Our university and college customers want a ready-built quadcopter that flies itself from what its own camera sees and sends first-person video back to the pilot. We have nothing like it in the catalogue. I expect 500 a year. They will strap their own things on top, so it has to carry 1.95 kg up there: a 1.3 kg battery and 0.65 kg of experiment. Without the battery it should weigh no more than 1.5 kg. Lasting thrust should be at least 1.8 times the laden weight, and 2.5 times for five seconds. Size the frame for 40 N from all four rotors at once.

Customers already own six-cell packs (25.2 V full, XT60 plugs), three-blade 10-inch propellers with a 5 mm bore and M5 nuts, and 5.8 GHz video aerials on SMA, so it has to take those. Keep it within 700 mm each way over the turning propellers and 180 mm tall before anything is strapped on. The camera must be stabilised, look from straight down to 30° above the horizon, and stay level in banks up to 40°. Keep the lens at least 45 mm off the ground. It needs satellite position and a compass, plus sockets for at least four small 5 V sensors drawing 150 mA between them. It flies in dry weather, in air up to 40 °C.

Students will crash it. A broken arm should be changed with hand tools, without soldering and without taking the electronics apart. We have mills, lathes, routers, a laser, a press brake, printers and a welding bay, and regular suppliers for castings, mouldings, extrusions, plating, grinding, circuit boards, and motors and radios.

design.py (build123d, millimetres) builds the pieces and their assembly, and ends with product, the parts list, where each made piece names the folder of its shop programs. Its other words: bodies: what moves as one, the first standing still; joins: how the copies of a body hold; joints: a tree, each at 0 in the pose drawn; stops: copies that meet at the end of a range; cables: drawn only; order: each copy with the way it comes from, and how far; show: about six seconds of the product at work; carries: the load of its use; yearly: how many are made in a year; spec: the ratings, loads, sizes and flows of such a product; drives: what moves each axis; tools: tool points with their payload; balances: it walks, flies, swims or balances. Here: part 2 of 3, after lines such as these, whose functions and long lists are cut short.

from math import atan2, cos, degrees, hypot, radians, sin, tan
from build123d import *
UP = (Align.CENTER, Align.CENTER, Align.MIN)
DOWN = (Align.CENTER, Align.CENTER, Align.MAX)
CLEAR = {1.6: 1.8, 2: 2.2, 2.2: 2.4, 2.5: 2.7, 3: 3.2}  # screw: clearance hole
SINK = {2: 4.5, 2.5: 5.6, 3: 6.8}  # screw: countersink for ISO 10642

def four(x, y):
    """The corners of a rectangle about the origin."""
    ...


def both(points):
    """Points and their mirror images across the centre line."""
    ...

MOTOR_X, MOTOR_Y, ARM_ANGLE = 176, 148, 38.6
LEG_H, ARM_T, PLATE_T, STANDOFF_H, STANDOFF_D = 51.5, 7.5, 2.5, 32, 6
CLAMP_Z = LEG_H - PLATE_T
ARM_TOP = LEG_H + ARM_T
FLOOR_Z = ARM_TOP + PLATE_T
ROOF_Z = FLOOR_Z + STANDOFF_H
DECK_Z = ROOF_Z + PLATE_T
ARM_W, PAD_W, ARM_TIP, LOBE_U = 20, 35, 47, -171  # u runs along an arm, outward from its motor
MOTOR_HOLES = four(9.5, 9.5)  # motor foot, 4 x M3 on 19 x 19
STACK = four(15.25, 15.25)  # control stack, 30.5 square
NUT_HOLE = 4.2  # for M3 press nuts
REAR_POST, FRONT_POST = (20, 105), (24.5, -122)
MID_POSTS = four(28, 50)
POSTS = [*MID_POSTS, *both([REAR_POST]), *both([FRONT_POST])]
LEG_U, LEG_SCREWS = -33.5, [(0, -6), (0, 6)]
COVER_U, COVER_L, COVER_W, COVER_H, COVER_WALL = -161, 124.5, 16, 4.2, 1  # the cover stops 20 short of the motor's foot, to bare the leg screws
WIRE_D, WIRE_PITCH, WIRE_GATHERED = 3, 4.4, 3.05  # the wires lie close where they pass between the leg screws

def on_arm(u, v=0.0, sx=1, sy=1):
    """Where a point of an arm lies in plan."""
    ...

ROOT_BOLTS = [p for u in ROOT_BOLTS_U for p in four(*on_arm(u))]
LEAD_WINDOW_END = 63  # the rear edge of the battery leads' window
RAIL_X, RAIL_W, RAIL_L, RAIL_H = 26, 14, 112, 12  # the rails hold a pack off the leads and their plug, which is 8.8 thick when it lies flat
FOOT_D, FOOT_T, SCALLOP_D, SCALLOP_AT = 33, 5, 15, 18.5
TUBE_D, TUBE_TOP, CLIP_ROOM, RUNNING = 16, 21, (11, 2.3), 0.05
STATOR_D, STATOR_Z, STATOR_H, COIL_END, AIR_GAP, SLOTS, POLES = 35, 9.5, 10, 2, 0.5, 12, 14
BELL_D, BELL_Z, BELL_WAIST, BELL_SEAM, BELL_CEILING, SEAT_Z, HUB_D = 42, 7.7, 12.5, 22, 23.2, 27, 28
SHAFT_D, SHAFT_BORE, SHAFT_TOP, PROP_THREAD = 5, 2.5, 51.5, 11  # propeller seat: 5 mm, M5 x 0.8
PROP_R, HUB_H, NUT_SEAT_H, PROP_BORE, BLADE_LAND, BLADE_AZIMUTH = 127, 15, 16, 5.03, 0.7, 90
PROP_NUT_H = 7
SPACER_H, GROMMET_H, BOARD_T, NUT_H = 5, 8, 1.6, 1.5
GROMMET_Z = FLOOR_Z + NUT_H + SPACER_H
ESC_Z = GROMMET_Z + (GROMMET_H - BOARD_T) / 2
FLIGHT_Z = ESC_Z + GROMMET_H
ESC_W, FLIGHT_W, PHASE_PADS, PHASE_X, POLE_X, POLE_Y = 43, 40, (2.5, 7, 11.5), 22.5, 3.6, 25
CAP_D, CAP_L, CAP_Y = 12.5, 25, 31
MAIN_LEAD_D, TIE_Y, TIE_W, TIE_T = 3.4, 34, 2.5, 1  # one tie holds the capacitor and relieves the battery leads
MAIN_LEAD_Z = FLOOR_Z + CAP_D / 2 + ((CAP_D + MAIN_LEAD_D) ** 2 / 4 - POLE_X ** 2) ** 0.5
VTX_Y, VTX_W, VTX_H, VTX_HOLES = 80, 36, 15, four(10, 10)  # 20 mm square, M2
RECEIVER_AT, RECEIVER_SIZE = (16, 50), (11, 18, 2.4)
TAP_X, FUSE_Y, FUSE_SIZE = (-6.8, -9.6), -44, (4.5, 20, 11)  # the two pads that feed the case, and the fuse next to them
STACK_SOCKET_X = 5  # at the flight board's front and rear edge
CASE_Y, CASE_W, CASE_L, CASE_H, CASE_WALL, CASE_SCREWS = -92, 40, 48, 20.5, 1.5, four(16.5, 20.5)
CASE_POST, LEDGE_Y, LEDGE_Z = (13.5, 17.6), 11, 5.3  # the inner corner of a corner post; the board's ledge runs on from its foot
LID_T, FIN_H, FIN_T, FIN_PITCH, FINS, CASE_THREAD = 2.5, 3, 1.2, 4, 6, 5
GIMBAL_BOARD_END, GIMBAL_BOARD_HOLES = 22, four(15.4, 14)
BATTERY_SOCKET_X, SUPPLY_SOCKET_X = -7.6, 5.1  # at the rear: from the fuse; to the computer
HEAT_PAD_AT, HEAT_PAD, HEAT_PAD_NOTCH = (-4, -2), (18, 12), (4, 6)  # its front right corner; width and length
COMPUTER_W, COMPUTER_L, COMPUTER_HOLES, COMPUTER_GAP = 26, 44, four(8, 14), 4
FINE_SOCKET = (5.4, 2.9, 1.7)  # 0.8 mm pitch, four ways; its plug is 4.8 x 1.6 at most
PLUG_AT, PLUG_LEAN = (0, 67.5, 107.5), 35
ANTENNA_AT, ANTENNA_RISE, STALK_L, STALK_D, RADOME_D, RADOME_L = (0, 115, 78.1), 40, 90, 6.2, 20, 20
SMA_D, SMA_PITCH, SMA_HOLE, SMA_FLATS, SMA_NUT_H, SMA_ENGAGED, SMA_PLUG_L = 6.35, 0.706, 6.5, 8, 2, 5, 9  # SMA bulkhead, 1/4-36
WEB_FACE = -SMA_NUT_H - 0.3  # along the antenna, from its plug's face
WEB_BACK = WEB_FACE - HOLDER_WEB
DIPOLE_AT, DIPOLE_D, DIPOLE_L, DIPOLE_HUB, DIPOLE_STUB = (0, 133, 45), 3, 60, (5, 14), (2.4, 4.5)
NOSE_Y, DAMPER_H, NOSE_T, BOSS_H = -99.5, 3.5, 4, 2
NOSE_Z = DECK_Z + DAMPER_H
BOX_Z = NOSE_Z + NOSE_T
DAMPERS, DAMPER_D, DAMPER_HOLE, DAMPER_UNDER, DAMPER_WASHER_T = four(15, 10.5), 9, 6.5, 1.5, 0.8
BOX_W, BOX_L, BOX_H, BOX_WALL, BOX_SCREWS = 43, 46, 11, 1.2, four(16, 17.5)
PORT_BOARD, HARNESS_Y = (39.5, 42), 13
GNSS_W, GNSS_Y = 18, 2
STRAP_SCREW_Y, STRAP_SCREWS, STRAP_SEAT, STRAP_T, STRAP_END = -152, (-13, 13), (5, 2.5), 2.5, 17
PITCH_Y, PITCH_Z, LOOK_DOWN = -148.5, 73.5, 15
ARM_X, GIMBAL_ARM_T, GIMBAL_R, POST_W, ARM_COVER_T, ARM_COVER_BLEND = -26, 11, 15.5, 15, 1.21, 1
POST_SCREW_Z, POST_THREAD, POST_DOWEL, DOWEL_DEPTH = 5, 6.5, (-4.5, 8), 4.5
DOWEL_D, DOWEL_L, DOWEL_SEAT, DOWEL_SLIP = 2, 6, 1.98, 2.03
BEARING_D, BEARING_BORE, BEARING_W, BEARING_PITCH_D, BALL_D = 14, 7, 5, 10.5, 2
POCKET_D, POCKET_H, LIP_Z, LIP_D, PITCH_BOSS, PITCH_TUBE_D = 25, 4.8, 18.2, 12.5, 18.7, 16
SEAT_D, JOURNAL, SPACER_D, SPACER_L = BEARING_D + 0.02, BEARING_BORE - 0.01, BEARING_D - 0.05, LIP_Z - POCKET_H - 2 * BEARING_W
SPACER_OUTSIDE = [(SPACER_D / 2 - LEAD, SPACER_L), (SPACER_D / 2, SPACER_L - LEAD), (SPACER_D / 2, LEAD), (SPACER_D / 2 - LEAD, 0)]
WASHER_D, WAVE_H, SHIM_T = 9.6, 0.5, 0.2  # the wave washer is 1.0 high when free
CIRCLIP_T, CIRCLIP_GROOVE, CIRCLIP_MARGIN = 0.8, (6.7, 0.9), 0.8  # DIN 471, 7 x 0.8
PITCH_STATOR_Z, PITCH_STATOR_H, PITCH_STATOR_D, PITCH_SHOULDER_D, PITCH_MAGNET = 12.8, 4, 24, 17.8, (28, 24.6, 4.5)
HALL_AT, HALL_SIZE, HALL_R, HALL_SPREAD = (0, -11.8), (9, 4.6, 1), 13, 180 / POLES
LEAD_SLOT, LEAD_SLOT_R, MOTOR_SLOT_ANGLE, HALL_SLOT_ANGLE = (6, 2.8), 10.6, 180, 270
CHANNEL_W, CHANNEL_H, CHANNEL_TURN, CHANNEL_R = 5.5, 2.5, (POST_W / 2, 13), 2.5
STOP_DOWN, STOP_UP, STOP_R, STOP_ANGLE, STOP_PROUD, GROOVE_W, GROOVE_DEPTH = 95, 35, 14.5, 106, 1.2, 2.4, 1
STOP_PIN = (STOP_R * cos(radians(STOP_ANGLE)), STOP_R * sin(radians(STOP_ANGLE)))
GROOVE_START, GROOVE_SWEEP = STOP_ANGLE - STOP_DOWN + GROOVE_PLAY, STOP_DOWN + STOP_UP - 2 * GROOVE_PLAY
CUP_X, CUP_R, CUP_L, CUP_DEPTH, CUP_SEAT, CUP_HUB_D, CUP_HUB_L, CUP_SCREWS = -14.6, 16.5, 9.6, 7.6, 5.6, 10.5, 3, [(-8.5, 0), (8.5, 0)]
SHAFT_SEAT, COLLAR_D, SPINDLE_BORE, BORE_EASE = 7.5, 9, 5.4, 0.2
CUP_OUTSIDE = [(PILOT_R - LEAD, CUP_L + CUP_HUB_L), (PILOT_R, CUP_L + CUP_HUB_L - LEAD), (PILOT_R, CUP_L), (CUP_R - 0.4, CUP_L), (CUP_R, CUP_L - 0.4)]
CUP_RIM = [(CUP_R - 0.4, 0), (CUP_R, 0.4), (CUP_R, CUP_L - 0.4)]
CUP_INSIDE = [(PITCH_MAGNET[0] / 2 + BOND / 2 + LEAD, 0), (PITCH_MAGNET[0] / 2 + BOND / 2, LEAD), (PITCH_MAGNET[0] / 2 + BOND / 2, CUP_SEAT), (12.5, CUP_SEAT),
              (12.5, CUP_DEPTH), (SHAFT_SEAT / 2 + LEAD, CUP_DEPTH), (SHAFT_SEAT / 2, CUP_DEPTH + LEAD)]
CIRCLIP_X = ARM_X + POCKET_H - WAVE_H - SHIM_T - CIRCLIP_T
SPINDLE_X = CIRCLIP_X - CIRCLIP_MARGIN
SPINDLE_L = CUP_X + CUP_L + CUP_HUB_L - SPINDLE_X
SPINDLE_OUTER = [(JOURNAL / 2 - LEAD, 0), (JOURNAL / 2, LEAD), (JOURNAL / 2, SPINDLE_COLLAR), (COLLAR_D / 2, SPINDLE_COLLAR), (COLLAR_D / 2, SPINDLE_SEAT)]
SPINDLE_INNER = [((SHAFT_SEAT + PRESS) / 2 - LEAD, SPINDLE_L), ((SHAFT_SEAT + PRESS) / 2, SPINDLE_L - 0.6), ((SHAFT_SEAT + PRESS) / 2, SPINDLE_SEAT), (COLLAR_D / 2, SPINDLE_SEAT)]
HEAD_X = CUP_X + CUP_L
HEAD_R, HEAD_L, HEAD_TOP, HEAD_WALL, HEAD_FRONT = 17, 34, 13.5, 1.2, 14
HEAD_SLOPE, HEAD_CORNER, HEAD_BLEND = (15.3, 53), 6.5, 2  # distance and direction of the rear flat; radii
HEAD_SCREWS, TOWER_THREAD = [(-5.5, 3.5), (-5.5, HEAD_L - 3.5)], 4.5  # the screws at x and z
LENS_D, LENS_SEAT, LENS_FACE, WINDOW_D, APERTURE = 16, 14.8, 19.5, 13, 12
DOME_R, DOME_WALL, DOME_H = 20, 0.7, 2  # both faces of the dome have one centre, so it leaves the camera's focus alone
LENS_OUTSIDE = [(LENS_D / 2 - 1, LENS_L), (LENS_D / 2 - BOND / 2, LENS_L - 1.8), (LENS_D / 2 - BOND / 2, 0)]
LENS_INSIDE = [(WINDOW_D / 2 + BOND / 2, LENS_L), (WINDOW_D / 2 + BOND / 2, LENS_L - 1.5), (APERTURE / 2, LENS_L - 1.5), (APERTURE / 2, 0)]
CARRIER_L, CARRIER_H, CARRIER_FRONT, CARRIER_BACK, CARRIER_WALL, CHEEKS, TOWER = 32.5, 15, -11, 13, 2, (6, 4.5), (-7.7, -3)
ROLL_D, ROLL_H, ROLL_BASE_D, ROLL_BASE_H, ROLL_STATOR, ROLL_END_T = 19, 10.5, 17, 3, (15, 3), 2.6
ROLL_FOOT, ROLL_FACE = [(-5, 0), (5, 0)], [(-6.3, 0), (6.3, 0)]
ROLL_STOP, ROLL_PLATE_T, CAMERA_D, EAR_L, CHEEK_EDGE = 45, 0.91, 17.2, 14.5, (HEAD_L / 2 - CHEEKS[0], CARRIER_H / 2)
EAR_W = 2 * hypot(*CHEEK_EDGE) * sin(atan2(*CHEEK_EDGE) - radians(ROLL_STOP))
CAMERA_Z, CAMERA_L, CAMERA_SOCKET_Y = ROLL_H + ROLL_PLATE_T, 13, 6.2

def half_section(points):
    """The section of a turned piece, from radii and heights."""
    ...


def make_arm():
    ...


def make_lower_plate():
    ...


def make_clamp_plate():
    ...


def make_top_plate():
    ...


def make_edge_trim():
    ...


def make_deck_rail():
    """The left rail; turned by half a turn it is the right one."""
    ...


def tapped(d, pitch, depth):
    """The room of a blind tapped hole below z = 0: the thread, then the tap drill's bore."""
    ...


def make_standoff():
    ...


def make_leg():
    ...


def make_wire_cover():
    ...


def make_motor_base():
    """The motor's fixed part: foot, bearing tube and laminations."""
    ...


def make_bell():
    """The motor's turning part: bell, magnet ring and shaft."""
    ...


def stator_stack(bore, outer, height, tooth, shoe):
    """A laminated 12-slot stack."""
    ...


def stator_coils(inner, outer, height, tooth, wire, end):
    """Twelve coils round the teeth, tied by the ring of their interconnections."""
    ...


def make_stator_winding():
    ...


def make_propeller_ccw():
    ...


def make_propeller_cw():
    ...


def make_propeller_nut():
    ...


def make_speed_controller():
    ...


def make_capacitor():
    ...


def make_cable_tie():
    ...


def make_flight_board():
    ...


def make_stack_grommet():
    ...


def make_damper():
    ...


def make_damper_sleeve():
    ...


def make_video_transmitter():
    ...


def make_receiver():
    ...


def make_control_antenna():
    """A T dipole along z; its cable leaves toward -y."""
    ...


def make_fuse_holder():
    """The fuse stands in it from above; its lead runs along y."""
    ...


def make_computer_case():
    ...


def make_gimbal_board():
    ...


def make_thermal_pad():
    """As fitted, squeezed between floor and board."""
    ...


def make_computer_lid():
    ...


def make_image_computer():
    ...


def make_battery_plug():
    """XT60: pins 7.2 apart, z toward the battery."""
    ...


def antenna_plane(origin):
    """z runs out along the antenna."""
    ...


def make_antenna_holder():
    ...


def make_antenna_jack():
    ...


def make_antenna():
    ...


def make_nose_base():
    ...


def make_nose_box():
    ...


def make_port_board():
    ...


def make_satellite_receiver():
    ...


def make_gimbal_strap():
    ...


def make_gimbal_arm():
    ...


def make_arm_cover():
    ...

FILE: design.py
def make_bearing_sleeve():
    """It lies between the outer rings, and the bore pilots it."""
    with BuildPart() as sleeve:
        revolve(half_section(SPACER_OUTSIDE + [(LIP_D / 2, 0), (LIP_D / 2, SPACER_L)]), Axis.Z)
    return sleeve.part


def make_pitch_stator():
    return stator_stack(PITCH_TUBE_D, PITCH_STATOR_D, PITCH_STATOR_H, 1.6, 0.6)


def make_pitch_winding():
    return stator_coils(9.3, 11.2, PITCH_STATOR_H, 1.6, 1, 1.1)


def make_hall_board():
    with BuildPart() as board:
        with BuildSketch():
            RectangleRounded(*HALL_SIZE[:2], 1.2)
        extrude(amount=HALL_SIZE[2] - 0.4)
        with Locations((-HALL_AT[0], -HALL_AT[1])):
            with PolarLocations(HALL_R, 2, HALL_SLOT_ANGLE - HALL_SPREAD / 2, 2 * HALL_SPREAD):
                Box(1.6, 2, HALL_SIZE[2] + 0.2, align=UP)
    return board.part


def make_pitch_rotor():
    with BuildPart() as cup:
        revolve(half_section(CUP_RIM + CUP_OUTSIDE[::-1] + [(SHAFT_SEAT / 2, CUP_L + CUP_HUB_L)] + CUP_INSIDE[::-1]), Axis.Z)
        with Locations(*[Location((x, y, CUP_DEPTH), (180, 0, 0)) for x, y in CUP_SCREWS]):
            CounterSinkHole(CLEAR[2] / 2, SINK[2] / 2, CUP_L, counter_sink_angle=90)
        with BuildSketch():
            SlotArc(CenterArc((0, 0), STOP_R, GROOVE_START, GROOVE_SWEEP), GROOVE_W)
        extrude(amount=GROOVE_DEPTH, mode=Mode.SUBTRACT)
    return cup.part


def make_pitch_shaft():
    r = SPINDLE_BORE / 2
    with BuildPart() as shaft:
        revolve(half_section([(r, BORE_EASE), (r + BORE_EASE, 0)] + SPINDLE_OUTER + SPINDLE_INNER[::-1] + [(r + BORE_EASE, SPINDLE_L), (r, SPINDLE_L - BORE_EASE)]), Axis.Z)
        with BuildSketch(Plane.XY.offset(CIRCLIP_MARGIN)):
            Circle(JOURNAL)
            Circle(CIRCLIP_GROOVE[0] / 2, mode=Mode.SUBTRACT)
        extrude(amount=CIRCLIP_GROOVE[1], mode=Mode.SUBTRACT)
    return shaft.part


def make_camera_carrier():
    top = HEAD_TOP - HEAD_WALL
    with BuildPart() as carrier:
        # Seen from above it is a U: two cheeks and the wall that carries the roll motor
        with BuildSketch(Plane.XZ) as plan:
            with Locations((CARRIER_FRONT, 0)):
                Rectangle(CARRIER_BACK - CARRIER_FRONT, CARRIER_L, align=Align.MIN)
            with Locations((CARRIER_FRONT, CHEEKS[0])):
                Rectangle(CARRIER_BACK - CARRIER_WALL - CARRIER_FRONT, CARRIER_L - sum(CHEEKS), align=Align.MIN, mode=Mode.SUBTRACT)
            fillet(plan.vertices().group_by(Axis.X)[1], 2.5)
        extrude(amount=CARRIER_H / 2, both=True)
        for z, cheek in ((0, CHEEKS[0]), (CARRIER_L - CHEEKS[1], CHEEKS[1])):
            with Locations((TOWER[0], 0, z)):
                Box(TOWER[1] - TOWER[0], top, cheek, align=Align.MIN)
        Cylinder(CUP_HUB_D / 2, CHEEKS[0], align=UP, mode=Mode.SUBTRACT)
        with Locations(*CUP_SCREWS):
            Cylinder(2 / 2, CHEEKS[0], align=UP, mode=Mode.SUBTRACT)
        with Locations(*[Location((x, top, z), (-90, 0, 0)) for x, z in HEAD_SCREWS]):
            add(tapped(1.6, 0.35, TOWER_THREAD), mode=Mode.SUBTRACT)
        with Locations(Location((CARRIER_BACK, 0, HEAD_L / 2), (0, 90, 0))):
            with Locations(*ROLL_FOOT):
                Cylinder(CLEAR[1.6] / 2, CARRIER_WALL, align=DOWN, mode=Mode.SUBTRACT)
    return carrier.part


def barrel(inset, front):
    """The camera shell seen along the pitch axis: round, with a flat top that slopes off behind."""
    flats = [(HEAD_TOP - inset, 90), (HEAD_SLOPE[0] - inset, HEAD_SLOPE[1]), (front, 180)]
    with BuildSketch() as section:
        Circle(HEAD_R - inset)
        for distance, angle in flats:
            with PolarLocations(distance, 1, angle):
                Rectangle(HEAD_R, 2 * HEAD_R, align=(Align.MIN, Align.CENTER), mode=Mode.SUBTRACT)
        fillet([v for v in section.vertices() if abs(v.Y) > 1], HEAD_CORNER - inset)
    return section.sketch


def make_camera_shell():
    with BuildPart() as shell:
        extrude(barrel(0, 2 * HEAD_R), HEAD_L)
        fillet(shell.edges().group_by(Axis.Z)[-1], HEAD_BLEND)
        chamfer(shell.edges().group_by(Axis.Z)[0], 0.4)
        extrude(barrel(HEAD_WALL, HEAD_FRONT), HEAD_L - HEAD_WALL, mode=Mode.SUBTRACT)
        with Locations(Location((-LENS_SEAT, 0, HEAD_L / 2), (0, -90, 0))):
            Cylinder(LENS_D / 2, 5, align=UP, mode=Mode.SUBTRACT)
            Cylinder(APERTURE / 2, 5, mode=Mode.SUBTRACT)
        with Locations(*[Location((x, HEAD_TOP, z), (-90, 0, 0)) for x, z in HEAD_SCREWS]):
            Cylinder(CLEAR[1.6] / 2, 3, align=DOWN, mode=Mode.SUBTRACT)
    return shell.part


def make_lens_ring():
    with BuildPart() as ring:
        revolve(half_section(LENS_OUTSIDE + LENS_INSIDE[::-1]), Axis.Z)
    return ring.part


def make_lens_window():
    with BuildPart() as window:
        with BuildSketch(Plane.XZ):
            Rectangle(WINDOW_D / 2, DOME_H, align=Align.MIN)
            with Locations((0, DOME_H - DOME_R)):
                Circle(DOME_R, mode=Mode.INTERSECT)
                Circle(DOME_R - DOME_WALL, mode=Mode.SUBTRACT)
            # A flat rim, outside the aperture, to seat on
            with Locations((APERTURE / 2, 0)):
                Rectangle((WINDOW_D - APERTURE) / 2, DOME_WALL, align=Align.MIN)
        revolve(axis=Axis.Z)
    return window.part


def make_roll_stator():
    with BuildPart() as stator:
        Cylinder(ROLL_BASE_D / 2, ROLL_BASE_H, align=UP)
        Cylinder(3, ROLL_H - ROLL_END_T - 0.05, align=UP)
        with Locations((0, 0, ROLL_BASE_H + 0.9)):
            Cylinder(ROLL_STATOR[0] / 2, ROLL_STATOR[1], align=UP)
        with Locations(*ROLL_FOOT):
            Cylinder(0.8, ROLL_BASE_H, align=UP, mode=Mode.SUBTRACT)
        Hole(1.03)
    return stator.part


def make_roll_rotor():
    with BuildPart() as rotor:
        with Locations((0, 0, ROLL_BASE_H + 0.2)):
            Cylinder(ROLL_D / 2, ROLL_H - ROLL_BASE_H - 0.2, align=UP)
        Cylinder(ROLL_STATOR[0] / 2 + 0.25, ROLL_H - ROLL_END_T, align=UP, mode=Mode.SUBTRACT)
        with Locations((0, 0, 1)):
            Cylinder(1, ROLL_H - 1, align=UP)
        with Locations(*[(x, y, ROLL_H) for x, y in ROLL_FACE]):
            Cylinder(0.8, ROLL_END_T, align=DOWN, mode=Mode.SUBTRACT)
    return rotor.part


def make_roll_stop():
    with BuildPart() as plate:
        with BuildSketch() as blank:
            Circle(CAMERA_D / 2)
            Rectangle(EAR_W, EAR_L, align=(Align.CENTER, Align.MAX))
            fillet(blank.vertices().filter_by_position(Axis.Y, -EAR_L, -1), 0.8)
        extrude(amount=ROLL_PLATE_T)
        with Locations(*ROLL_FACE):
            Hole(CLEAR[1.6] / 2)
    return plate.part


def make_camera_module():
    with BuildPart() as camera:
        Cylinder(CAMERA_D / 2, 1, align=UP)
        Box(8, 9, 4.5, align=UP)
        Cylinder(3.5, CAMERA_L, align=UP)
        with Locations((0, 0, CAMERA_L)):
            Cylinder(4, 3, align=DOWN)
        # Two upright sockets: inertial sensor above, video below
        with Locations((0, CAMERA_SOCKET_Y, 1), (0, -CAMERA_SOCKET_Y, 1)):
            Box(FINE_SOCKET[0], FINE_SOCKET[2], FINE_SOCKET[1], align=UP)
        with Locations(*ROLL_FACE):
            Cylinder(CLEAR[1.6] / 2, 1, align=UP, mode=Mode.SUBTRACT)
    return camera.part


# ================================================================ Standard parts
def ring(outer, bore, height):
    with BuildPart() as part:
        Cylinder(outer / 2, height, align=UP)
        Hole(bore / 2)
    return part.part


def bearing_ring(outer):
    """A ring of a ball bearing. The row of balls is drawn as a bead on the inner ring, in the outer ring's raceway"""
    gap = RUNNING if outer else 0
    with BuildPart() as part:
        with BuildSketch(Plane.XZ):
            with Locations((BEARING_PITCH_D / 2 + gap if outer else BEARING_BORE / 2, 0)):
                Rectangle((BEARING_D - BEARING_BORE) / 4 - gap, BEARING_W, align=Align.MIN)
            with Locations((BEARING_PITCH_D / 2, BEARING_W / 2)):
                Circle(BALL_D / 2 + gap, mode=Mode.SUBTRACT if outer else Mode.ADD)
        revolve(axis=Axis.Z)
    return part.part


def screw(kind, d, length):
    """Button (ISO 7380), socket cap (ISO 4762), countersunk (ISO 10642), pan (ISO 7045) or tapping screw."""
    head, high, key = {("button", 2.5): (4.7, 1.4, 1.5), ("button", 3): (5.7, 1.65, 2), ("cap", 2): (3.8, 2, 1.5), ("cap", 2.5): (4.5, 2.5, 2),
                       ("sunk", 2): (4.48, 0, 1.3), ("sunk", 2.5): (5.6, 0, 1.5), ("sunk", 3): (6.72, 0, 2),
                       ("pan", 1.6): (3.2, 1.3, 1), ("tapping", 2.2): (4.2, 1.83, 1.3)}[kind, d]
    r, rim, tip = d / 2, head / 2, (0.8 if kind == "tapping" else 0.12) * d
    crown = {"button": [(r, 0), (rim, 0), (rim, 0.15 * high), (0.9 * rim, 0.42 * high), (0.68 * rim, 0.77 * high), (0.45 * rim, high)],
             "cap": [(r, 0), (rim, 0), (rim, 0.9 * high), (0.92 * rim, high)],
             "sunk": [(r, r - rim), (rim, 0)]}.get(kind, [(r, 0), (rim, 0), (rim, 0.5 * high), (0.63 * rim, high)])
    with BuildPart() as part:
        revolve(half_section([(0, -length), (max(r - tip, 0.2), -length), (r, tip - length), *crown, (0, high)]), Axis.Z)
        with BuildSketch(Plane.XY.offset(high)):
            if kind in ("pan", "tapping"):
                Rectangle(1.7 * key, 0.4)
                Rectangle(0.4, 1.7 * key)
            else:
                RegularPolygon(key / 2, 6, major_radius=False)
        extrude(amount=-0.35 * d, mode=Mode.SUBTRACT)
    return part.part


def hex_nut(d, flats, height, collar=0.0):
    with BuildPart() as nut:
        with BuildSketch():
            RegularPolygon(flats / 2, 6, major_radius=False)
        extrude(amount=height)
        if collar:
            with Locations((0, 0, height)):
                Cone(0.47 * flats, 0.4 * flats, collar, align=UP)
        Hole(d / 2)
    return nut.part


def make_press_nut():
    with BuildPart() as nut:
        Cylinder(6.3 / 2, NUT_H, align=UP)
        Cylinder(NUT_HOLE / 2, 0.9, align=DOWN)
        Hole(3 / 2)
    return nut.part


def make_insert():
    with BuildPart() as insert:
        Cylinder(3.5 / 2, 4, align=DOWN)
        Hole(2.5 / 2)
    return insert.part


def make_circlip():
    """DIN 471, 7 x 0.8, as fitted."""
    with BuildPart() as clip:
        with BuildSketch():
            with Locations((0, 0.3)):
                Circle(CIRCLIP_GROOVE[0] / 2 + 1.1)
            with Locations((0, -4.5)):
                RectangleRounded(6.4, 3.6, 1.2)
            Circle(CIRCLIP_GROOVE[0] / 2, mode=Mode.SUBTRACT)
            Rectangle(0.8, BEARING_BORE, align=(Align.CENTER, Align.MAX), mode=Mode.SUBTRACT)
            with Locations(*both([(1.8, -4.9)])):
                Circle(0.6, mode=Mode.SUBTRACT)
        extrude(amount=CIRCLIP_T)
    return clip.part


def make_dowel():
    with BuildPart() as pin:
        Cylinder(DOWEL_D / 2, DOWEL_L, align=UP)
        chamfer(pin.edges().filter_by(GeomType.CIRCLE), 0.2)
    return pin.part


# ================================================================ Places
def at(x, y, z):
    return Location((x, y, z))


def under(x, y, z):
    """For a screw that goes in from below."""
    return Location((x, y, z), (180, 0, 0))


CORNERS = four(1, 1)  # rotors 1 to 4: rear right, front right, rear left, front left
MOTORS = [Location((*on_arm(0, 0, sx, sy), ARM_TOP), (0, 0, sy * (90 - sx * (90 - ARM_ANGLE)))) for sx, sy in CORNERS]
CLOCKWISE, ANTICLOCKWISE = (0, 3), (1, 2)
PROPS = [Location((*on_arm(0, 0, sx, sy), ARM_TOP + SEAT_Z), (0, 0, BLADE_AZIMUTH)) for sx, sy in CORNERS]
GIMBAL = Location(Plane((0, PITCH_Y, PITCH_Z), x_dir=(0, 1, 0), z_dir=(1, 0, 0)))
SIDE_ARM = GIMBAL * at(0, 0, ARM_X)
PITCHED = GIMBAL * Rotation(0, 0, LOOK_DOWN)
HEAD = PITCHED * at(0, 0, HEAD_X)
SIGHT = HEAD * Location((0, 0, HEAD_L / 2), (0, -90, 0))  # z is the line of sight, from the pitch axis
ROLL = SIGHT * at(0, 0, CARRIER_WALL - CARRIER_BACK)
PLUG = Location(PLUG_AT, (-PLUG_LEAN, 0, 0))
MAST = Location(antenna_plane(ANTENNA_AT))
CASE = at(0, CASE_Y, FLOOR_Z)
COMPUTER_Z = FLOOR_Z + CASE_H - COMPUTER_GAP - BOARD_T
GIMBAL_BOARD_Z, PORT_BOARD_Z = FLOOR_Z + LEDGE_Z, BOX_Z + BOSS_H

if __name__ == "__main__":
    arm, leg, cover, standoff = make_arm(), make_leg(), make_wire_cover(), make_standoff()
    base, bell, winding = make_motor_base(), make_bell(), make_stator_winding()
    prop_cw, prop_ccw, prop_nut = make_propeller_cw(), make_propeller_ccw(), make_propeller_nut()
    outer_ring, inner_ring = bearing_ring(outer=True), bearing_ring(outer=False)
    insert, spacer, press_nut, lock_nut = make_insert(), ring(6, 3.2, SPACER_H), make_press_nut(), hex_nut(3, 5.5, 2.4, 1.6)
    stack_grommet, damper, damper_sleeve, wide_washer = make_stack_grommet(), make_damper(), make_damper_sleeve(), ring(DAMPER_D, 3.2, DAMPER_WASHER_T)
    m3x8, m3x12, m3x14, m3x40 = (screw("button", 3, length) for length in (8, 12, 14, 40))
    deck_rail, m3x20_sunk = make_deck_rail(), screw("sunk", 3, 20)
    m25x6, m25x12, m25x4 = screw("button", 2.5, 6), screw("sunk", 2.5, 12), screw("cap", 2.5, 4)
    m2x6, m2x8, m2x6_sunk = screw("cap", 2, 6), screw("cap", 2, 8), screw("sunk", 2, 6)
    m16x4, m16x5, tapping, dowel = screw("pan", 1.6, 4), screw("pan", 1.6, 5), screw("tapping", 2.2, 13), make_dowel()
    bearings = [SIDE_ARM * at(0, 0, z) for z in (POCKET_H, LIP_Z - BEARING_W)]
    assembly = Compound(children=[
        at(0, 0, ARM_TOP) * make_lower_plate(),  # Lower plate-1
        under(0, 0, LEG_H) * make_clamp_plate(),  # Clamp plate-1
        at(0, 0, ROOF_Z) * make_top_plate(),  # Top plate-1
        at(0, LEAD_WINDOW_END, ROOF_Z) * make_edge_trim(),  # Edge trim-1
        *[m * at(0, 0, -ARM_T) * arm for m in MOTORS],  # Arm
        *[at(x, y, FLOOR_Z) * press_nut for x, y in ROOT_BOLTS + STACK],  # Press nut
        *[under(x, y, CLAMP_Z) * m3x14 for x, y in ROOT_BOLTS],  # Arm bolt
        *[under(x, y, CLAMP_Z) * m3x40 for x, y in STACK],  # Stack screw
        *[at(x, y, FLOOR_Z) * standoff for x, y in POSTS],  # Standoff
        *[place * m3x8 for place in [under(x, y, ARM_TOP) for x, y in POSTS] + [at(x, y, DECK_Z) for x, y in POSTS[4:]]],  # Plate screw
        *[Location((side * RAIL_X, 0, DECK_Z), (0, 0, 90 - side * 90)) * deck_rail for side in (-1, 1)],  # Deck rail
        *[at(x, y, DECK_Z + RAIL_H) * m3x20_sunk for x, y in MID_POSTS],  # Rail screw
        *[m * at(LEG_U, 0, -ARM_TOP) * leg for m in MOTORS],  # Leg
        *[m * at(LEG_U + u, v, -ARM_T) * insert for m in MOTORS for u, v in LEG_SCREWS],  # Leg insert
        *[m * at(LEG_U + u, v, 0) * m25x12 for m in MOTORS for u, v in LEG_SCREWS],  # Leg screw
        *[m * at(COVER_U, 0, 0) * cover for m in MOTORS],  # Wire cover
        *[m * base for m in MOTORS],  # Motor base
        *[m * under(x, y, -ARM_T) * m3x12 for m in MOTORS for x, y in MOTOR_HOLES],  # Motor screw
        *[m * at(0, 0, STATOR_Z) * winding for m in MOTORS],  # Stator winding
        *[m * bell for m in MOTORS],  # Bell
        *[PROPS[k] * prop_cw for k in CLOCKWISE],  # Propeller CW
        *[PROPS[k] * prop_ccw for k in ANTICLOCKWISE],  # Propeller CCW
        *[p * at(0, 0, NUT_SEAT_H) * prop_nut for p in PROPS],  # Propeller nut
        *[at(x, y, FLOOR_Z + NUT_H) * spacer for x, y in STACK],  # Stack spacer
        *[at(x, y, GROMMET_Z + level * GROMMET_H) * stack_grommet for level in (0, 1) for x, y in STACK],  # Stack grommet
        at(0, 0, ESC_Z) * make_speed_controller(),  # Speed controller-1
        Location((0, CAP_Y, FLOOR_Z + CAP_D / 2), (-90, 0, 0)) * make_capacitor(),  # Capacitor-1
        at(0, TIE_Y, ARM_TOP) * make_cable_tie(),  # Cable tie-1
        at(0, 0, FLIGHT_Z) * make_flight_board(),  # Flight board-1
        *[at(x, y, GROMMET_Z + 2 * GROMMET_H) * lock_nut for x, y in STACK],  # Stack nut
        PLUG * make_battery_plug(),  # Battery plug-1
        at(0, VTX_Y, FLOOR_Z) * make_video_transmitter(),  # Video transmitter-1
        *[under(x, VTX_Y + y, ARM_TOP) * m2x6 for x, y in VTX_HOLES],  # Transmitter screw
        at(*RECEIVER_AT, FLOOR_Z) * make_receiver(),  # Receiver-1
        at(*DIPOLE_AT) * make_control_antenna(),  # Control antenna-1
        at(TAP_X[0] + 2, FUSE_Y, FLOOR_Z) * make_fuse_holder(),  # Fuse holder-1
        at(0, REAR_POST[1], FLOOR_Z) * make_antenna_holder(),  # Antenna holder-1
        MAST * make_antenna_jack(),  # Antenna jack-1
        MAST * at(0, 0, WEB_FACE) * hex_nut(SMA_D, SMA_FLATS, SMA_NUT_H),  # Bulkhead nut-1
        MAST * make_antenna(),  # Antenna-1
        CASE * make_computer_case(),  # Computer case-1
        CASE * at(0, 0, CASE_H) * make_computer_lid(),  # Computer lid-1
        *[CASE * place * m25x6 for place in [under(x, y, -PLATE_T) for x, y in CASE_SCREWS] + [at(x, y, CASE_H + LID_T) for x, y in CASE_SCREWS]],  # Case screw
        CASE * at(*HEAT_PAD_AT, CASE_WALL) * make_thermal_pad(),  # Thermal pad-1
        at(0, CASE_Y, GIMBAL_BOARD_Z) * make_gimbal_board(),  # Gimbal board-1
        *[at(x, CASE_Y + y, GIMBAL_BOARD_Z + BOARD_T) * m2x6 for x, y in GIMBAL_BOARD_HOLES],  # Board screw
        at(0, CASE_Y, COMPUTER_Z) * make_image_computer(),  # Image computer-1
        *[under(x, CASE_Y + y, COMPUTER_Z) * m2x8 for x, y in COMPUTER_HOLES],  # Computer screw
        *[at(x, NOSE_Y + y, ROOF_Z - DAMPER_UNDER) * damper for x, y in DAMPERS],  # Damper
        *[at(x, NOSE_Y + y, ROOF_Z - DAMPER_UNDER) * damper_sleeve for x, y in DAMPERS],  # Damper sleeve
        *[under(x, NOSE_Y + y, ROOF_Z - DAMPER_UNDER) * wide_washer for x, y in DAMPERS],  # Damper washer
        *[under(x, NOSE_Y + y, ROOF_Z - DAMPER_UNDER - DAMPER_WASHER_T) * m3x12 for x, y in DAMPERS],  # Damper screw
        at(0, NOSE_Y, NOSE_Z) * make_nose_base(),  # Nose base-1
        at(0, NOSE_Y, PORT_BOARD_Z) * make_port_board(),  # Port board-1
        at(0, NOSE_Y + GNSS_Y, PORT_BOARD_Z + BOARD_T) * make_satellite_receiver(),  # Satellite receiver-1
        at(0, NOSE_Y, BOX_Z) * make_nose_box(),  # Nose box-1
        *[under(x, NOSE_Y + y, NOSE_Z) * tapping for x, y in BOX_SCREWS],  # Box screw
        at(0, PITCH_Y, NOSE_Z - STRAP_T) * make_gimbal_strap(),  # Gimbal strap-1
        *[at(x, STRAP_SCREW_Y, BOX_Z - STRAP_SEAT[1]) * m25x4 for x in STRAP_SCREWS],  # Strap screw
        at(ARM_X + POST_SCREW_Z, PITCH_Y, NOSE_Z) * screw("sunk", 3, 8),  # Post screw-1
        at(ARM_X + POST_DOWEL[1], PITCH_Y + POST_DOWEL[0], NOSE_Z - 6.2) * dowel,  # Post dowel-1
        SIDE_ARM * at(*STOP_PIN, GIMBAL_ARM_T + STOP_PROUD - DOWEL_L) * dowel,  # Stop pin-1
        SIDE_ARM * make_gimbal_arm(),  # Gimbal arm-1
        SIDE_ARM * at(0, 0, -ARM_COVER_T) * make_arm_cover(),  # Arm cover-1
        SIDE_ARM * at(0, 0, PITCH_STATOR_Z) * make_pitch_stator(),  # Pitch stator-1
        SIDE_ARM * at(0, 0, PITCH_STATOR_Z) * make_pitch_winding(),  # Pitch winding-1
        SIDE_ARM * at(*HALL_AT, GIMBAL_ARM_T - HALL_SIZE[2]) * make_hall_board(),  # Hall board-1
        PITCHED * at(0, 0, CUP_X) * make_pitch_rotor(),  # Pitch rotor-1
        PITCHED * at(0, 0, CUP_X + CUP_SEAT - PITCH_MAGNET[2]) * ring(*PITCH_MAGNET),  # Pitch magnet ring-1
        PITCHED * at(0, 0, SPINDLE_X) * make_pitch_shaft(),  # Pitch shaft-1
        *[place * outer_ring for place in bearings],  # Bearing outer ring
        *[place * inner_ring for place in bearings],  # Bearing inner ring
        SIDE_ARM * at(0, 0, POCKET_H + BEARING_W) * make_bearing_sleeve(),  # Bearing sleeve-1
        PITCHED * at(0, 0, CIRCLIP_X + CIRCLIP_T + SHIM_T) * ring(WASHER_D, BEARING_BORE + 0.2, WAVE_H),  # Wave washer-1
        PITCHED * at(0, 0, CIRCLIP_X + CIRCLIP_T) * ring(WASHER_D, BEARING_BORE + 0.05, SHIM_T),  # Pitch shim-1
        PITCHED * at(0, 0, CIRCLIP_X) * make_circlip(),  # Circlip-1
        *[PITCHED * under(x, y, CUP_X + CUP_DEPTH) * m2x6_sunk for x, y in CUP_SCREWS],  # Carrier screw
        HEAD * make_camera_carrier(),  # Camera carrier-1
        ROLL * make_roll_stator(),  # Roll stator-1
        ROLL * make_roll_rotor(),  # Roll rotor-1
        *[ROLL * under(x, y, -CARRIER_WALL) * m16x4 for x, y in ROLL_FOOT],  # Roll motor screw
        ROLL * at(0, 0, ROLL_H) * make_roll_stop(),  # Roll stop-1
        ROLL * at(0, 0, CAMERA_Z) * make_camera_module(),  # Camera module-1
        *[ROLL * at(x, y, CAMERA_Z + 1) * m16x4 for x, y in ROLL_FACE],  # Camera screw
        HEAD * make_camera_shell(),  # Camera shell-1
        *[HEAD * Location((x, HEAD_TOP, z), (-90, 0, 0)) * m16x5 for x, z in HEAD_SCREWS],  # Shell screw
        SIGHT * at(0, 0, LENS_SEAT) * make_lens_ring(),  # Lens ring-1
        SIGHT * at(0, 0, LENS_FACE - 1.5) * make_lens_window(),  # Lens window-1
    ])


# ================================================================ Product
def made(name, material, finish):
    return {name: {"folder": name.lower().replace(" ", "_"), "material": material, "finish": finish}}


def bought(name, what, finish, grams=None, **more):
    return {name: {"bought": what, "finish": finish, **({"grams": grams} if grams else {}), **more}}


def thread(d, pitch, start, end, male=False):
    return {"male": male, "d": d, "pitch": pitch, "from": list(start), "to": list(end)}


def copies(name, *numbers):
    return [f"{name}-{n}" for n in numbers]


def run(name, count, group=0):
    """The copies of one group of count."""
    return copies(name, *range(group * count + 1, (group + 1) * count + 1))


CARBON, CARBON_LOOK, ALU, ANODISED, GUNMETAL = "phenolic laminate", "#303136 plastic", "aluminium 6061-T6", "#0e0e10 anodised", "#36373a anodised"
STRONG_ALU, BLACK, MATT, DARK_STEEL = "aluminium 7075-T6", "#141416 plastic", "#2b2c30 plastic", "blackened steel"
MOTOR = "brushless outrunner motor 3510, 900 rpm/V, 25.2 V 62 A, balanced, M3 foot 19 x 19, M5 shaft"
PITCH_MOTOR = "frameless gimbal motor 2404, 12 slots, 14 poles, 18 ohm, 9 V 0.7 A, lead with plug"
ROLL_MOTOR = "gimbal motor 1503, 19 x 10.5, with bearings and angle sensor, 24 ohm, 9 V 0.5 A, leads with plugs"
PROPELLER, BEARING = "three-blade propeller 10 x 5 inch, 5 mm bore, balanced", "shielded ball bearing 687, 7 x 14 x 5"

PIECES = {
    **made("Lower plate", CARBON, CARBON_LOOK), **made("Clamp plate", CARBON, CARBON_LOOK), **made("Top plate", CARBON, CARBON_LOOK), **made("Arm", "FR4", CARBON_LOOK),
    **made("Deck rail", CARBON, CARBON_LOOK),

    **made("Standoff", ALU, "#1c1c1f anodised"), **made("Leg", "PA6-GF30", MATT), **made("Wire cover", "PVC", MATT),
    **made("Bearing sleeve", STRONG_ALU, "aluminium"), **made("Damper sleeve", STRONG_ALU, "aluminium"), **made("Roll stop", "aluminium 5052-H32", ANODISED),
    **made("Flight board", "FR4", BLACK), **made("Gimbal board", "FR4", BLACK), **made("Port board", "FR4", BLACK),
    **made("Antenna holder", "PETG", MATT), **made("Computer case", ALU, GUNMETAL), **made("Computer lid", ALU, GUNMETAL),
    **made("Nose base", ALU, GUNMETAL), **made("Nose box", "ASA", "#36373a plastic"), **made("Gimbal strap", STRONG_ALU, GUNMETAL),
    **made("Gimbal arm", ALU, GUNMETAL), **made("Arm cover", "aluminium 5052-H32", GUNMETAL), **made("Pitch rotor", STRONG_ALU, GUNMETAL),
    **made("Pitch shaft", "stainless steel 420", "stainless steel"), **made("Camera carrier", ALU, ANODISED), **made("Camera shell", ALU, GUNMETAL),
    **made("Lens ring", ALU, "#4a4b4f anodised"),
    **bought("Press nut", "CLINCH M3", DARK_STEEL), **bought("Arm bolt", "ISO7380 M3x14", DARK_STEEL),
    **bought("Stack screw", "flight stack screw M3 x 40, button head, threaded to the head", DARK_STEEL, 2, threads=[thread(3, 0.5, (0, 0, 0), (0, 0, -40), male=True)]),
    **bought("Plate screw", "ISO7380 M3x8", DARK_STEEL), **bought("Rail screw", "ISO10642 M3x20", DARK_STEEL), **bought("Leg insert", "INSERT M2.5x4", "brass"), **bought("Leg screw", "ISO10642 M2.5x12", DARK_STEEL),
    **bought("Motor screw", "ISO7380 M3x12", DARK_STEEL),
    **bought("Motor base", MOTOR, ANODISED, 45, threads=[thread(3, 0.5, (x, y, 0), (x, y, FOOT_T)) for x, y in MOTOR_HOLES]), **bought("Stator winding", MOTOR, "#6b3418 paint", 22, material="copper"),
    **bought("Bell", MOTOR, ANODISED, 46, threads=[thread(SHAFT_D, 0.8, (0, 0, SHAFT_TOP), (0, 0, SHAFT_TOP - PROP_THREAD), male=True)]),
    **bought("Propeller CW", f"{PROPELLER}, clockwise", MATT, 21.5, material="PA6-GF30"), **bought("Propeller CCW", f"{PROPELLER}, anticlockwise", MATT, 21.5, material="PA6-GF30"),
    **bought("Propeller nut", "propeller lock nut M5, 12 across flats, nylon insert above 5.5 of thread", GUNMETAL, 1.4, material=STRONG_ALU, threads=[thread(5, 0.8, (0, 0, 0), (0, 0, PROP_NUT_H))]),
    **bought("Stack spacer", "nylon spacer 6 x 3.2 x 5", BLACK, 0.1, material="PA6"), **bought("Stack nut", "ISO10511 M3", DARK_STEEL),
    **bought("Stack grommet", "silicone stack grommet M3 x 8", BLACK, 0.25, material="silicone"),
    **bought("Speed controller", "four-channel brushless speed controller, 6S 25.2 V, 4 x 60 A with a current limit in each channel, 30.5 mm pattern", BLACK, 15),
    **bought("Capacitor", "low-ESR electrolytic capacitor 1000 uF 35 V, 12.5 x 25", BLACK, 5),
    **bought("Battery plug", "XT60 battery plug, 60 A", "#e8a91c plastic", 4), **bought("Edge trim", "self-adhesive silicone edge trim for 2.5 mm plate", BLACK, 0.1, material="silicone"),
    **bought("Fuse holder", "in-line holder with low-profile mini blade fuse, 5 A 58 V, breaks 1000 A", BLACK, 3),
    **bought("Video transmitter", "5.8 GHz video transmitter in a finned case, 9 V 6 W", "#1c1c1f paint", 20, threads=[thread(2, 0.4, (x, y, 0), (x, y, 5)) for x, y in VTX_HOLES]),
    **bought("Transmitter screw", "ISO4762 M2x6", DARK_STEEL), **bought("Receiver", "2.4 GHz control receiver with coaxial socket, 5 V 0.5 W", BLACK, 1.5),
    **bought("Control antenna", "2.4 GHz T dipole antenna on a coaxial lead with plug", MATT, 2),
    **bought("Antenna jack", "SMA bulkhead jack with pigtail, 50 ohm", "brass", 3, threads=[thread(SMA_D, SMA_PITCH, (0, 0, WEB_BACK), (0, 0, SMA_ENGAGED), male=True)]),
    **bought("Bulkhead nut", "SMA bulkhead nut 1/4-36, 8 across flats", "brass", 0.4, material="brass C360", threads=[thread(SMA_D, SMA_PITCH, (0, 0, 0), (0, 0, SMA_NUT_H))]),
    **bought("Antenna", "5.8 GHz stalk antenna with SMA plug, 110 long", MATT, 12, threads=[thread(SMA_D, SMA_PITCH, (0, 0, 0), (0, 0, 6))]),
    **bought("Case screw", "ISO7380 M2.5x6", DARK_STEEL), **bought("Board screw", "ISO4762 M2x6", DARK_STEEL), **bought("Computer screw", "ISO4762 M2x8", DARK_STEEL),
    **bought("Image computer", "image computer module with thermal pad, 5 V 6 W", "#14452a plastic", 14),
    **bought("Thermal pad", "self-adhesive soft silicone thermal pad, insulating, 6 W/m K, cut to 18 x 12, 4.5 thick when free", "#8a8f98 plastic", 2.7, material="silicone"),
    **bought("Damper", "silicone damping grommet 9 x 4.5, 8.5 long when free", BLACK, 0.35, material="silicone"),
    # Non-magnetic round the compass
    **bought("Damper washer", "wide washer 3.2 x 9 x 0.8 to ISO 7093", "stainless steel", material="stainless steel 316"),
    **bought("Damper screw", "ISO7380 M3x12", "stainless steel", material="stainless steel 316"), **bought("Box screw", "TAPPING 2.2x13", "stainless steel", material="stainless steel 316"),
    **bought("Satellite receiver", "GNSS receiver with patch antenna and compass, 18 x 18, 5 V 0.2 W", "#b9a88a plastic", 5),
    **bought("Strap screw", "ISO4762 M2.5x4", DARK_STEEL), **bought("Post screw", "ISO10642 M3x8", DARK_STEEL), **bought("Post dowel", "ISO2338 2x6", DARK_STEEL),
    **bought("Stop pin", "ISO2338 2x6", "stainless steel"), **bought("Cable tie", "cable tie 2.5 x 100", BLACK, 0.2, material="PA6", flexible=True),
    **bought("Pitch stator", PITCH_MOTOR, DARK_STEEL, 4), **bought("Pitch winding", PITCH_MOTOR, "copper", 3), **bought("Pitch magnet ring", PITCH_MOTOR, "nickel", 5),
    **bought("Hall board", "twin linear Hall sensor module, 3.3 V, lead with plug", "#14452a plastic", 0.2),
    **bought("Bearing outer ring", BEARING, "steel", 1.9, material="bearing steel 100Cr6"), **bought("Bearing inner ring", BEARING, "steel", 1, material="bearing steel 100Cr6"),
    **bought("Wave washer", "wave washer 7.2 x 9.6, 1.0 high when free, 12 N at 0.5", "steel", 0.04, material="spring steel"),
    **bought("Pitch shim", "shim ring 7 x 9.6 x 0.2", "steel", 0.05, material="steel DC01"), **bought("Circlip", "circlip 7 x 0.8 to DIN 471", DARK_STEEL, 0.12, material="spring steel", flexible=True),
    **bought("Carrier screw", "ISO10642 M2x6", DARK_STEEL),
    **bought("Roll stator", ROLL_MOTOR, ANODISED, 5, threads=[thread(1.6, 0.35, (x, y, 0), (x, y, ROLL_BASE_H)) for x, y in ROLL_FOOT]),
    **bought("Roll rotor", ROLL_MOTOR, ANODISED, 4, threads=[thread(1.6, 0.35, (x, y, ROLL_H), (x, y, ROLL_H - ROLL_END_T)) for x, y in ROLL_FACE]),
    **bought("Roll motor screw", "ISO7045 M1.6x4", DARK_STEEL), **bought("Camera screw", "ISO7045 M1.6x4", DARK_STEEL), **bought("Shell screw", "ISO7045 M1.6x5", DARK_STEEL),
    **bought("Camera module", "USB camera module with M7 lens, 5 V 1 W, and a 3.3 V inertial sensor on a socket of its own", "#060608 plastic", 3),
    **bought("Lens window", "coated glass dome window 13 across, even wall 0.7", "black glass", 0.3, material="glass"),
}

ROTORS = ["rotor 1", "rotor 2", "rotor 3", "rotor 4"]
PROP_COPIES = ["Propeller CW-1", "Propeller CCW-1", "Propeller CCW-2", "Propeller CW-2"]
BODIES = {
    "frame": ["Lower plate-1"],
    **{name: [f"Bell-{k + 1}", f"Propeller nut-{k + 1}", PROP_COPIES[k]] for k, name in enumerate(ROTORS)},
    "camera head": ["Pitch rotor-1", "Pitch magnet ring-1", "Pitch shaft-1", "Wave washer-1", "Pitch shim-1", "Circlip-1", *run("Bearing inner ring", 2), *run("Carrier screw", 2),
                    "Camera carrier-1", "Roll stator-1", *run("Roll motor screw", 2), "Camera shell-1", *run("Shell screw", 2), "Lens ring-1", "Lens window-1"],
    "camera": ["Roll rotor-1", "Roll stop-1", "Camera module-1", *run("Camera screw", 2)],
}

# Every machine screw and plain nut is set with medium threadlocker; the pitch bearings and the pitch shaft go in with retaining compound.
# Press: in laminate the press nuts are knurled broaching nuts, and the leg inserts are knurled and melted in
# Glue: wire covers, arm cover, fuse holder and both receivers are held by double-sided tape, and peel off for service
JOINS = [[nut, "Lower plate-1", "press"] for nut in run("Press nut", 12)]
for k in range(4):
    JOINS += [[insert, f"Leg-{k + 1}", "press"] for insert in run("Leg insert", 2, k)] + [[f"Wire cover-{k + 1}", f"Arm-{k + 1}", "glue"]]
JOINS += [[outer, "Gimbal arm-1", "glue"] for outer in run("Bearing outer ring", 2)]
JOINS += [["Antenna holder-1", post, "press"] for post in copies("Standoff", 5, 6)]
JOINS += [["Capacitor-1", "Speed controller-1", "solder"], ["Receiver-1", "Lower plate-1", "glue"], ["Fuse holder-1", "Lower plate-1", "glue"], ["Edge trim-1", "Top plate-1", "glue"],
          ["Control antenna-1", "Antenna holder-1", "snap"], ["Satellite receiver-1", "Port board-1", "glue"], ["Thermal pad-1", "Computer case-1", "glue"],
          ["Post dowel-1", "Gimbal arm-1", "press"], ["Arm cover-1", "Gimbal arm-1", "glue"], ["Pitch stator-1", "Gimbal arm-1", "glue"],
          ["Hall board-1", "Gimbal arm-1", "glue"], ["Pitch magnet ring-1", "Pitch rotor-1", "glue"], ["Pitch shaft-1", "Pitch rotor-1", "press"],
          ["Circlip-1", "Pitch shaft-1", "snap"], ["Stop pin-1", "Gimbal arm-1", "press"],
          ["Cable tie-1", "Lower plate-1", "tie"], ["Lens ring-1", "Camera shell-1", "glue"], ["Lens window-1", "Lens ring-1", "glue"]]


def spot(place, x=0, y=0, z=0):
    """A point of a placed piece, in the product's frame."""
    return [round(v, 2) for v in (place * at(x, y, z)).position]


def way(place, x=0, y=0, z=0):
    """A direction of a placed piece, in the product's frame."""
    return [round(v, 4) for v in (place * at(x, y, z)).position - place.position]


PITCH_DOWN, PITCH_UP, ROLL_RANGE, ROTOR_RPM = 90, 30, 40, 22680  # the working ranges, and the speed without load
PITCH_ENDS, ROLL_ENDS = [-STOP_UP - LOOK_DOWN, STOP_DOWN - LOOK_DOWN], [-ROLL_STOP, ROLL_STOP]
JOINTS = [{"name": name, "type": "hinge", "on": "frame", "moves": name, "at": spot(m, z=TUBE_TOP / 2), "axis": [0, 0, 1]} for name, m in zip(ROTORS, MOTORS)] + [
    {"name": "gimbal pitch", "type": "hinge", "on": "frame", "moves": "camera head", "at": spot(SIDE_ARM, z=PITCH_STATOR_Z), "axis": [1, 0, 0], "range": PITCH_ENDS},
    # The roll axis lies inside the barrel
    {"name": "gimbal roll", "type": "hinge", "on": "camera head", "moves": "camera", "at": spot(ROLL, z=ROLL_BASE_H), "axis": way(ROLL, z=1), "range": ROLL_ENDS}]
STOPS = [{"joint": "gimbal pitch", "at": end, "between": ["Pitch rotor-1", "Stop pin-1"]} for end in PITCH_ENDS] + [
    {"joint": "gimbal roll", "at": end, "between": ["Roll stop-1", "Camera carrier-1"]} for end in ROLL_ENDS]
DRIVES = [{"joint": name, "by": [f"Motor base-{k + 1}", f"Bell-{k + 1}"], "rated": 0.35, "peak": 0.62, "speed": ROTOR_RPM * 6} for k, name in enumerate(ROTORS)] + [
    {"joint": "gimbal pitch", "by": ["Pitch stator-1", "Pitch magnet ring-1"], "rated": 0.015, "peak": 0.022, "speed": 180},
    {"joint": "gimbal roll", "by": ["Roll stator-1", "Roll rotor-1"], "rated": 0.006, "peak": 0.01, "speed": 180}]


def cable(d, colour, *points):
    """Points are (place, direction) on the frame, or (body, place, direction)."""
    return {"d": d, "finish": f"{colour} rubber", "through": [[p[0] if len(p) == 3 else "frame", list(p[-2]), list(p[-1])] for p in points]}


def twin(d, *points):
    """A flat lead on the frame, in two strands side by side: supply and return, each with half of the signal cores."""
    across = [Vector(dy, -dx).normalized() if dx or dy else Vector(-1, 0) for _, (dx, dy, _) in points]
    return [cable(d, INK, *[(Vector(place) + side * d / 2 * step, direction) for (place, direction), step in zip(points, across)]) for side in (-1, 1)]


def phase_wire(sx, sy, k):
    """From a winding, between the leg screws, along the arm under its cover, and up to a side pad of the speed controller."""
    pad_z = ESC_Z + BOARD_T + WIRE_D / 2
    inward = (-sx * cos(radians(ARM_ANGLE)), -sy * sin(radians(ARM_ANGLE)))
    along = [((*on_arm(u, (k - 1) * pitch, sx, sy), ARM_TOP + z), (*inward, rise)) for u, pitch, z, rise in (
        (-12.8, WIRE_GATHERED, STATOR_Z - COIL_END - 1.3, -0.45), (-28, WIRE_GATHERED, 1.6, 0), (LEG_U - 4, WIRE_GATHERED, 1.6, 0), (COVER_U + 1, WIRE_PITCH, 1.6, 0),
        (LOBE_U - 2, WIRE_PITCH, 5.6, 0.55))]
    bow = ((sx * (PHASE_X + 10.1 - 4.45 * k), sy * (17 + 2.4 * k), pad_z + 0.4), (-sx * (0.42 - 0.12 * k), -sy, 0))
    return cable(WIRE_D, INK, *along, bow, ((sx * (PHASE_X + 0.3), sy * PHASE_PADS[k], pad_z), (-sx * (2 - 0.9 * k), -sy, 0)))


def battery_lead(side, colour):
    """From its pad, under the tie, and up through the middle of the deck's window."""
    x = side * POLE_X
    return cable(MAIN_LEAD_D, colour, ((x, POLE_Y, ESC_Z + BOARD_T + MAIN_LEAD_D / 2), (0, 1, 0.05)), ((x, TIE_Y + 0.5, MAIN_LEAD_Z), (0, 1, 0)), ((x, 44.8, 81.5), (0, 0.45, 1)),
                 ((x, 54, 95), (0, 1, 0.7)), (spot(PLUG, x, 0, -5), way(PLUG, z=1)))


def through_shaft(k):
    """The kth of four leads that lie side by side in the pitch shaft, from the head into the arm's pocket."""
    x = 1.1 * (k - 1.5)
    return [("camera head", spot(HEAD, x, 0, 1), way(HEAD, z=-1)), (spot(SIDE_ARM, x, -0.3, POCKET_H), way(SIDE_ARM, z=-1)), (spot(SIDE_ARM, x + 0.3, 3.8, 0.8), way(SIDE_ARM, 0.15, 1, 0))]


def to_case(lane, layer, bow, x, z):
    """Through the arm's channel, in one of three lanes and two layers, and in a slack bow to a socket in the front of the case."""
    r, depth = CHANNEL_R + 1.3 + 1.6 * lane, 0.6 + 1.1 * layer
    return [(spot(SIDE_ARM, CHANNEL_TURN[0] - r, CHANNEL_TURN[1], depth), way(SIDE_ARM, y=1)), (spot(SIDE_ARM, CHANNEL_TURN[0], CHANNEL_TURN[1] + r, depth), way(SIDE_ARM, x=1)),
            (bow, (0.7, 0.2, -1)), ((x, CASE_FRONT - 3, z), AFT), ((x, CASE_Y - GIMBAL_BOARD_END, z), AFT)]


def camera_loop(side):
    """From the upper (1) or lower (-1) socket of the camera, in a loop that gives the roll joint its range, toward the shaft."""
    return [("camera", spot(ROLL, 0, side * CAMERA_SOCKET_Y, CAMERA_Z + 1 + FINE_SOCKET[1]), way(ROLL, z=1)), ("camera head", spot(HEAD, -9.6, side * 5.4, 12.4), way(HEAD, 0, -0.25 * side, -1)),
            ("camera head", spot(HEAD, -5.2, side * 3, 7.2), way(HEAD, 1, -0.35 * side, -0.25))]


def roll_lead(side):
    """From the upper (1) or lower (-1) side of the roll motor's base, between its can and the carrier's cheek, toward the shaft."""
    return [("camera head", spot(HEAD, x, side * y, z), way(HEAD, dx, side * dy, dz))
            for x, y, z, dx, dy, dz in ((9.5, 6.5, 11.5, -0.3, 1, -0.9), (6, 7.8, 8.4, -1, -0.4, -0.4), (2.8, 3.4, 6.6, -0.4, -1, -0.5))]


INK, RED = "#1a1a1c", "#d8242c"
ABOVE, BELOW, LEFT, RIGHT, FORE, AFT = [0, 0, 1], [0, 0, -1], [1, 0, 0], [-1, 0, 0], [0, -1, 0], [0, 1, 0]
FLIGHT_TOP, FLIGHT_EDGE, CASE_FRONT, CASE_REAR = FLIGHT_Z + BOARD_T + 1.5, FLIGHT_W / 2 - 0.5, CASE_Y - CASE_L / 2, CASE_Y + CASE_L / 2
OVER_BOARD, UNDER_BOARD, OVER_COMPUTER, UNDER_COMPUTER = GIMBAL_BOARD_Z + BOARD_T + 1, GIMBAL_BOARD_Z - 1, COMPUTER_Z + BOARD_T + 1.5, COMPUTER_Z - 1
# A lead of several thin cores is drawn as one or two round cables
# Supply rails
#   Battery, 21 to 25.2 V, 18 to 25 A in hover: XT60, thin-wall 12 AWG leads, speed controller with its capacitor. Each channel has its own shunt, and holds its motor to 60 A.
#     The firmware holds the sum to 60 A lasting and 100 A for 5 s, which is 16 and 22 N from each of four rotors, and lands at 21 V. Rated and peak torque serve
#     one or two rotors at a time, in a roll or a yaw. This path has no fuse, as a blown one would drop the craft.
#   Battery, 0.6 A: the stack's short eight-way ribbon to the flight board and its 2 A fuse, with the four throttle signals, current sense and telemetry.
#   Battery, 2 A: two 20 AWG wires to the gimbal board, through the 5 A fuse that stands next to the speed controller's pads.
#   5 V, 5 A from the gimbal board: image computer, over two contacts a pole, and through it the camera. The same lead carries the gimbal's commands.
#   9 V, 2 A from the gimbal board: two bridges, for the pitch motor (0.67 A at most) and the roll motor (0.5 A at most), each on its own plug of 1 A a contact.
#   3.3 V from the gimbal board: pitch Hall sensors, roll angle sensor and the camera's inertial sensor, each on its own lead and plug.
#   9 V, 2 A from the flight board: video transmitter (0.7 A), on the board's only three-way plug, of 1 A a contact.
#   5 V, 1 A from the flight board: control receiver; 3.3 V for processor, gyro, barometer and log memory; port board (0.3 A at most).
#   5 V on the port board: satellite receiver with compass, and the six ports through a switch that limits them to 0.2 A. No motor current or coil lies in the nose box.
#   Stopping: the radio's disarm switch cuts all four throttle signals; the plug isolates. There are no brakes or fans.
CABLES = [
    *[phase_wire(sx, sy, k) for sx, sy in CORNERS for k in range(3)],
    battery_lead(1, RED), battery_lead(-1, INK),
    # Speed controller to flight board, a flat ribbon
    cable(1, INK, ((0, -ESC_W / 2, ESC_Z - 1.5), FORE), ((0, -25.5, ESC_Z + 2.5), ABOVE), ((0, -ESC_W / 2, FLIGHT_Z - 1.5), AFT), ((0, -FLIGHT_EDGE, FLIGHT_Z - 1.5), AFT)),
    # Speed controller to fuse, fuse to gimbal board, and the return
    cable(1.5, RED, ((TAP_X[0], 2 - ESC_W / 2, ESC_Z - 0.75), FORE), ((TAP_X[0] + 2, FUSE_Y + FUSE_SIZE[1] / 2, FLOOR_Z + 4), FORE)),
    cable(1.5, RED, ((TAP_X[0] + 2, FUSE_Y - FUSE_SIZE[1] / 2, FLOOR_Z + 4), FORE), ((BATTERY_SOCKET_X + 1, CASE_REAR + 1, OVER_BOARD), FORE), ((BATTERY_SOCKET_X + 1, CASE_Y + GIMBAL_BOARD_END, OVER_BOARD), FORE)),
    cable(1.5, INK, ((TAP_X[1], 2 - ESC_W / 2, ESC_Z - 0.75), FORE), ((TAP_X[1] - 1, FUSE_Y, FLOOR_Z + 4), FORE), ((BATTERY_SOCKET_X - 1, CASE_REAR + 1, OVER_BOARD), FORE),
          ((BATTERY_SOCKET_X - 1, CASE_Y + GIMBAL_BOARD_END, OVER_BOARD), FORE)),
    # Gimbal board to computer, a flat six-way loop outside the case
    cable(1.1, RED, ((SUPPLY_SOCKET_X, CASE_Y + GIMBAL_BOARD_END, OVER_BOARD), AFT), ((SUPPLY_SOCKET_X, CASE_REAR + 10, OVER_BOARD - 2), AFT),
          ((SUPPLY_SOCKET_X, CASE_REAR + 15, (OVER_BOARD + UNDER_COMPUTER) / 2), ABOVE), ((SUPPLY_SOCKET_X, CASE_REAR + 10, UNDER_COMPUTER + 2), FORE),
          ((SUPPLY_SOCKET_X, CASE_Y + COMPUTER_L / 2, UNDER_COMPUTER), FORE)),
    # Flight board to computer, receiver, transmitter and port board
    cable(1.6, INK, ((STACK_SOCKET_X, -FLIGHT_EDGE, FLIGHT_TOP), FORE), ((STACK_SOCKET_X + 6, -42, FLIGHT_TOP), FORE), ((STACK_SOCKET_X, CASE_Y + COMPUTER_L / 2, OVER_COMPUTER), FORE)),
    *twin(1.2, ((STACK_SOCKET_X, FLIGHT_EDGE, FLIGHT_TOP), AFT), ((12, 30, 75), (0.4, 0.4, -1)), ((RECEIVER_AT[0], RECEIVER_AT[1] - RECEIVER_SIZE[1] / 2 + 2, FLOOR_Z + RECEIVER_SIZE[2] + 0.6), AFT)),
    cable(1.6, INK, ((-STACK_SOCKET_X, FLIGHT_EDGE, FLIGHT_TOP), AFT), ((-13, 40, 78), (-0.25, 1, -0.4)), ((-14, VTX_Y - VTX_W / 2, FLOOR_Z + 8), AFT)),
    *twin(1.5, ((FLIGHT_EDGE, 0, FLIGHT_TOP), LEFT), ((28.5, -9, FLIGHT_TOP + 1.5), (0, -1, 0.3)), ((22, -30, 88.5), (-0.4, -1, 0.1)),
          ((0, NOSE_Y + HARNESS_Y + 9, 89), FORE), *[((0, NOSE_Y + HARNESS_Y, z), ABOVE) for z in (DECK_Z + 2, PORT_BOARD_Z)]),
    # Computer to transmitter (video), transmitter to antenna jack and receiver to control antenna (coaxial), port board to satellite receiver
    cable(1.6, INK, ((-STACK_SOCKET_X, CASE_Y + COMPUTER_L / 2, OVER_COMPUTER), AFT), ((-9, -25, 89), AFT), ((-9, 22, 89), AFT), ((-10, VTX_Y - VTX_W / 2, FLOOR_Z + 8), AFT)),
    cable(1.6, INK, ((0, VTX_Y + VTX_W / 2, FLOOR_Z + 8), AFT), (spot(MAST, z=WEB_BACK - 6), way(MAST, z=1))),
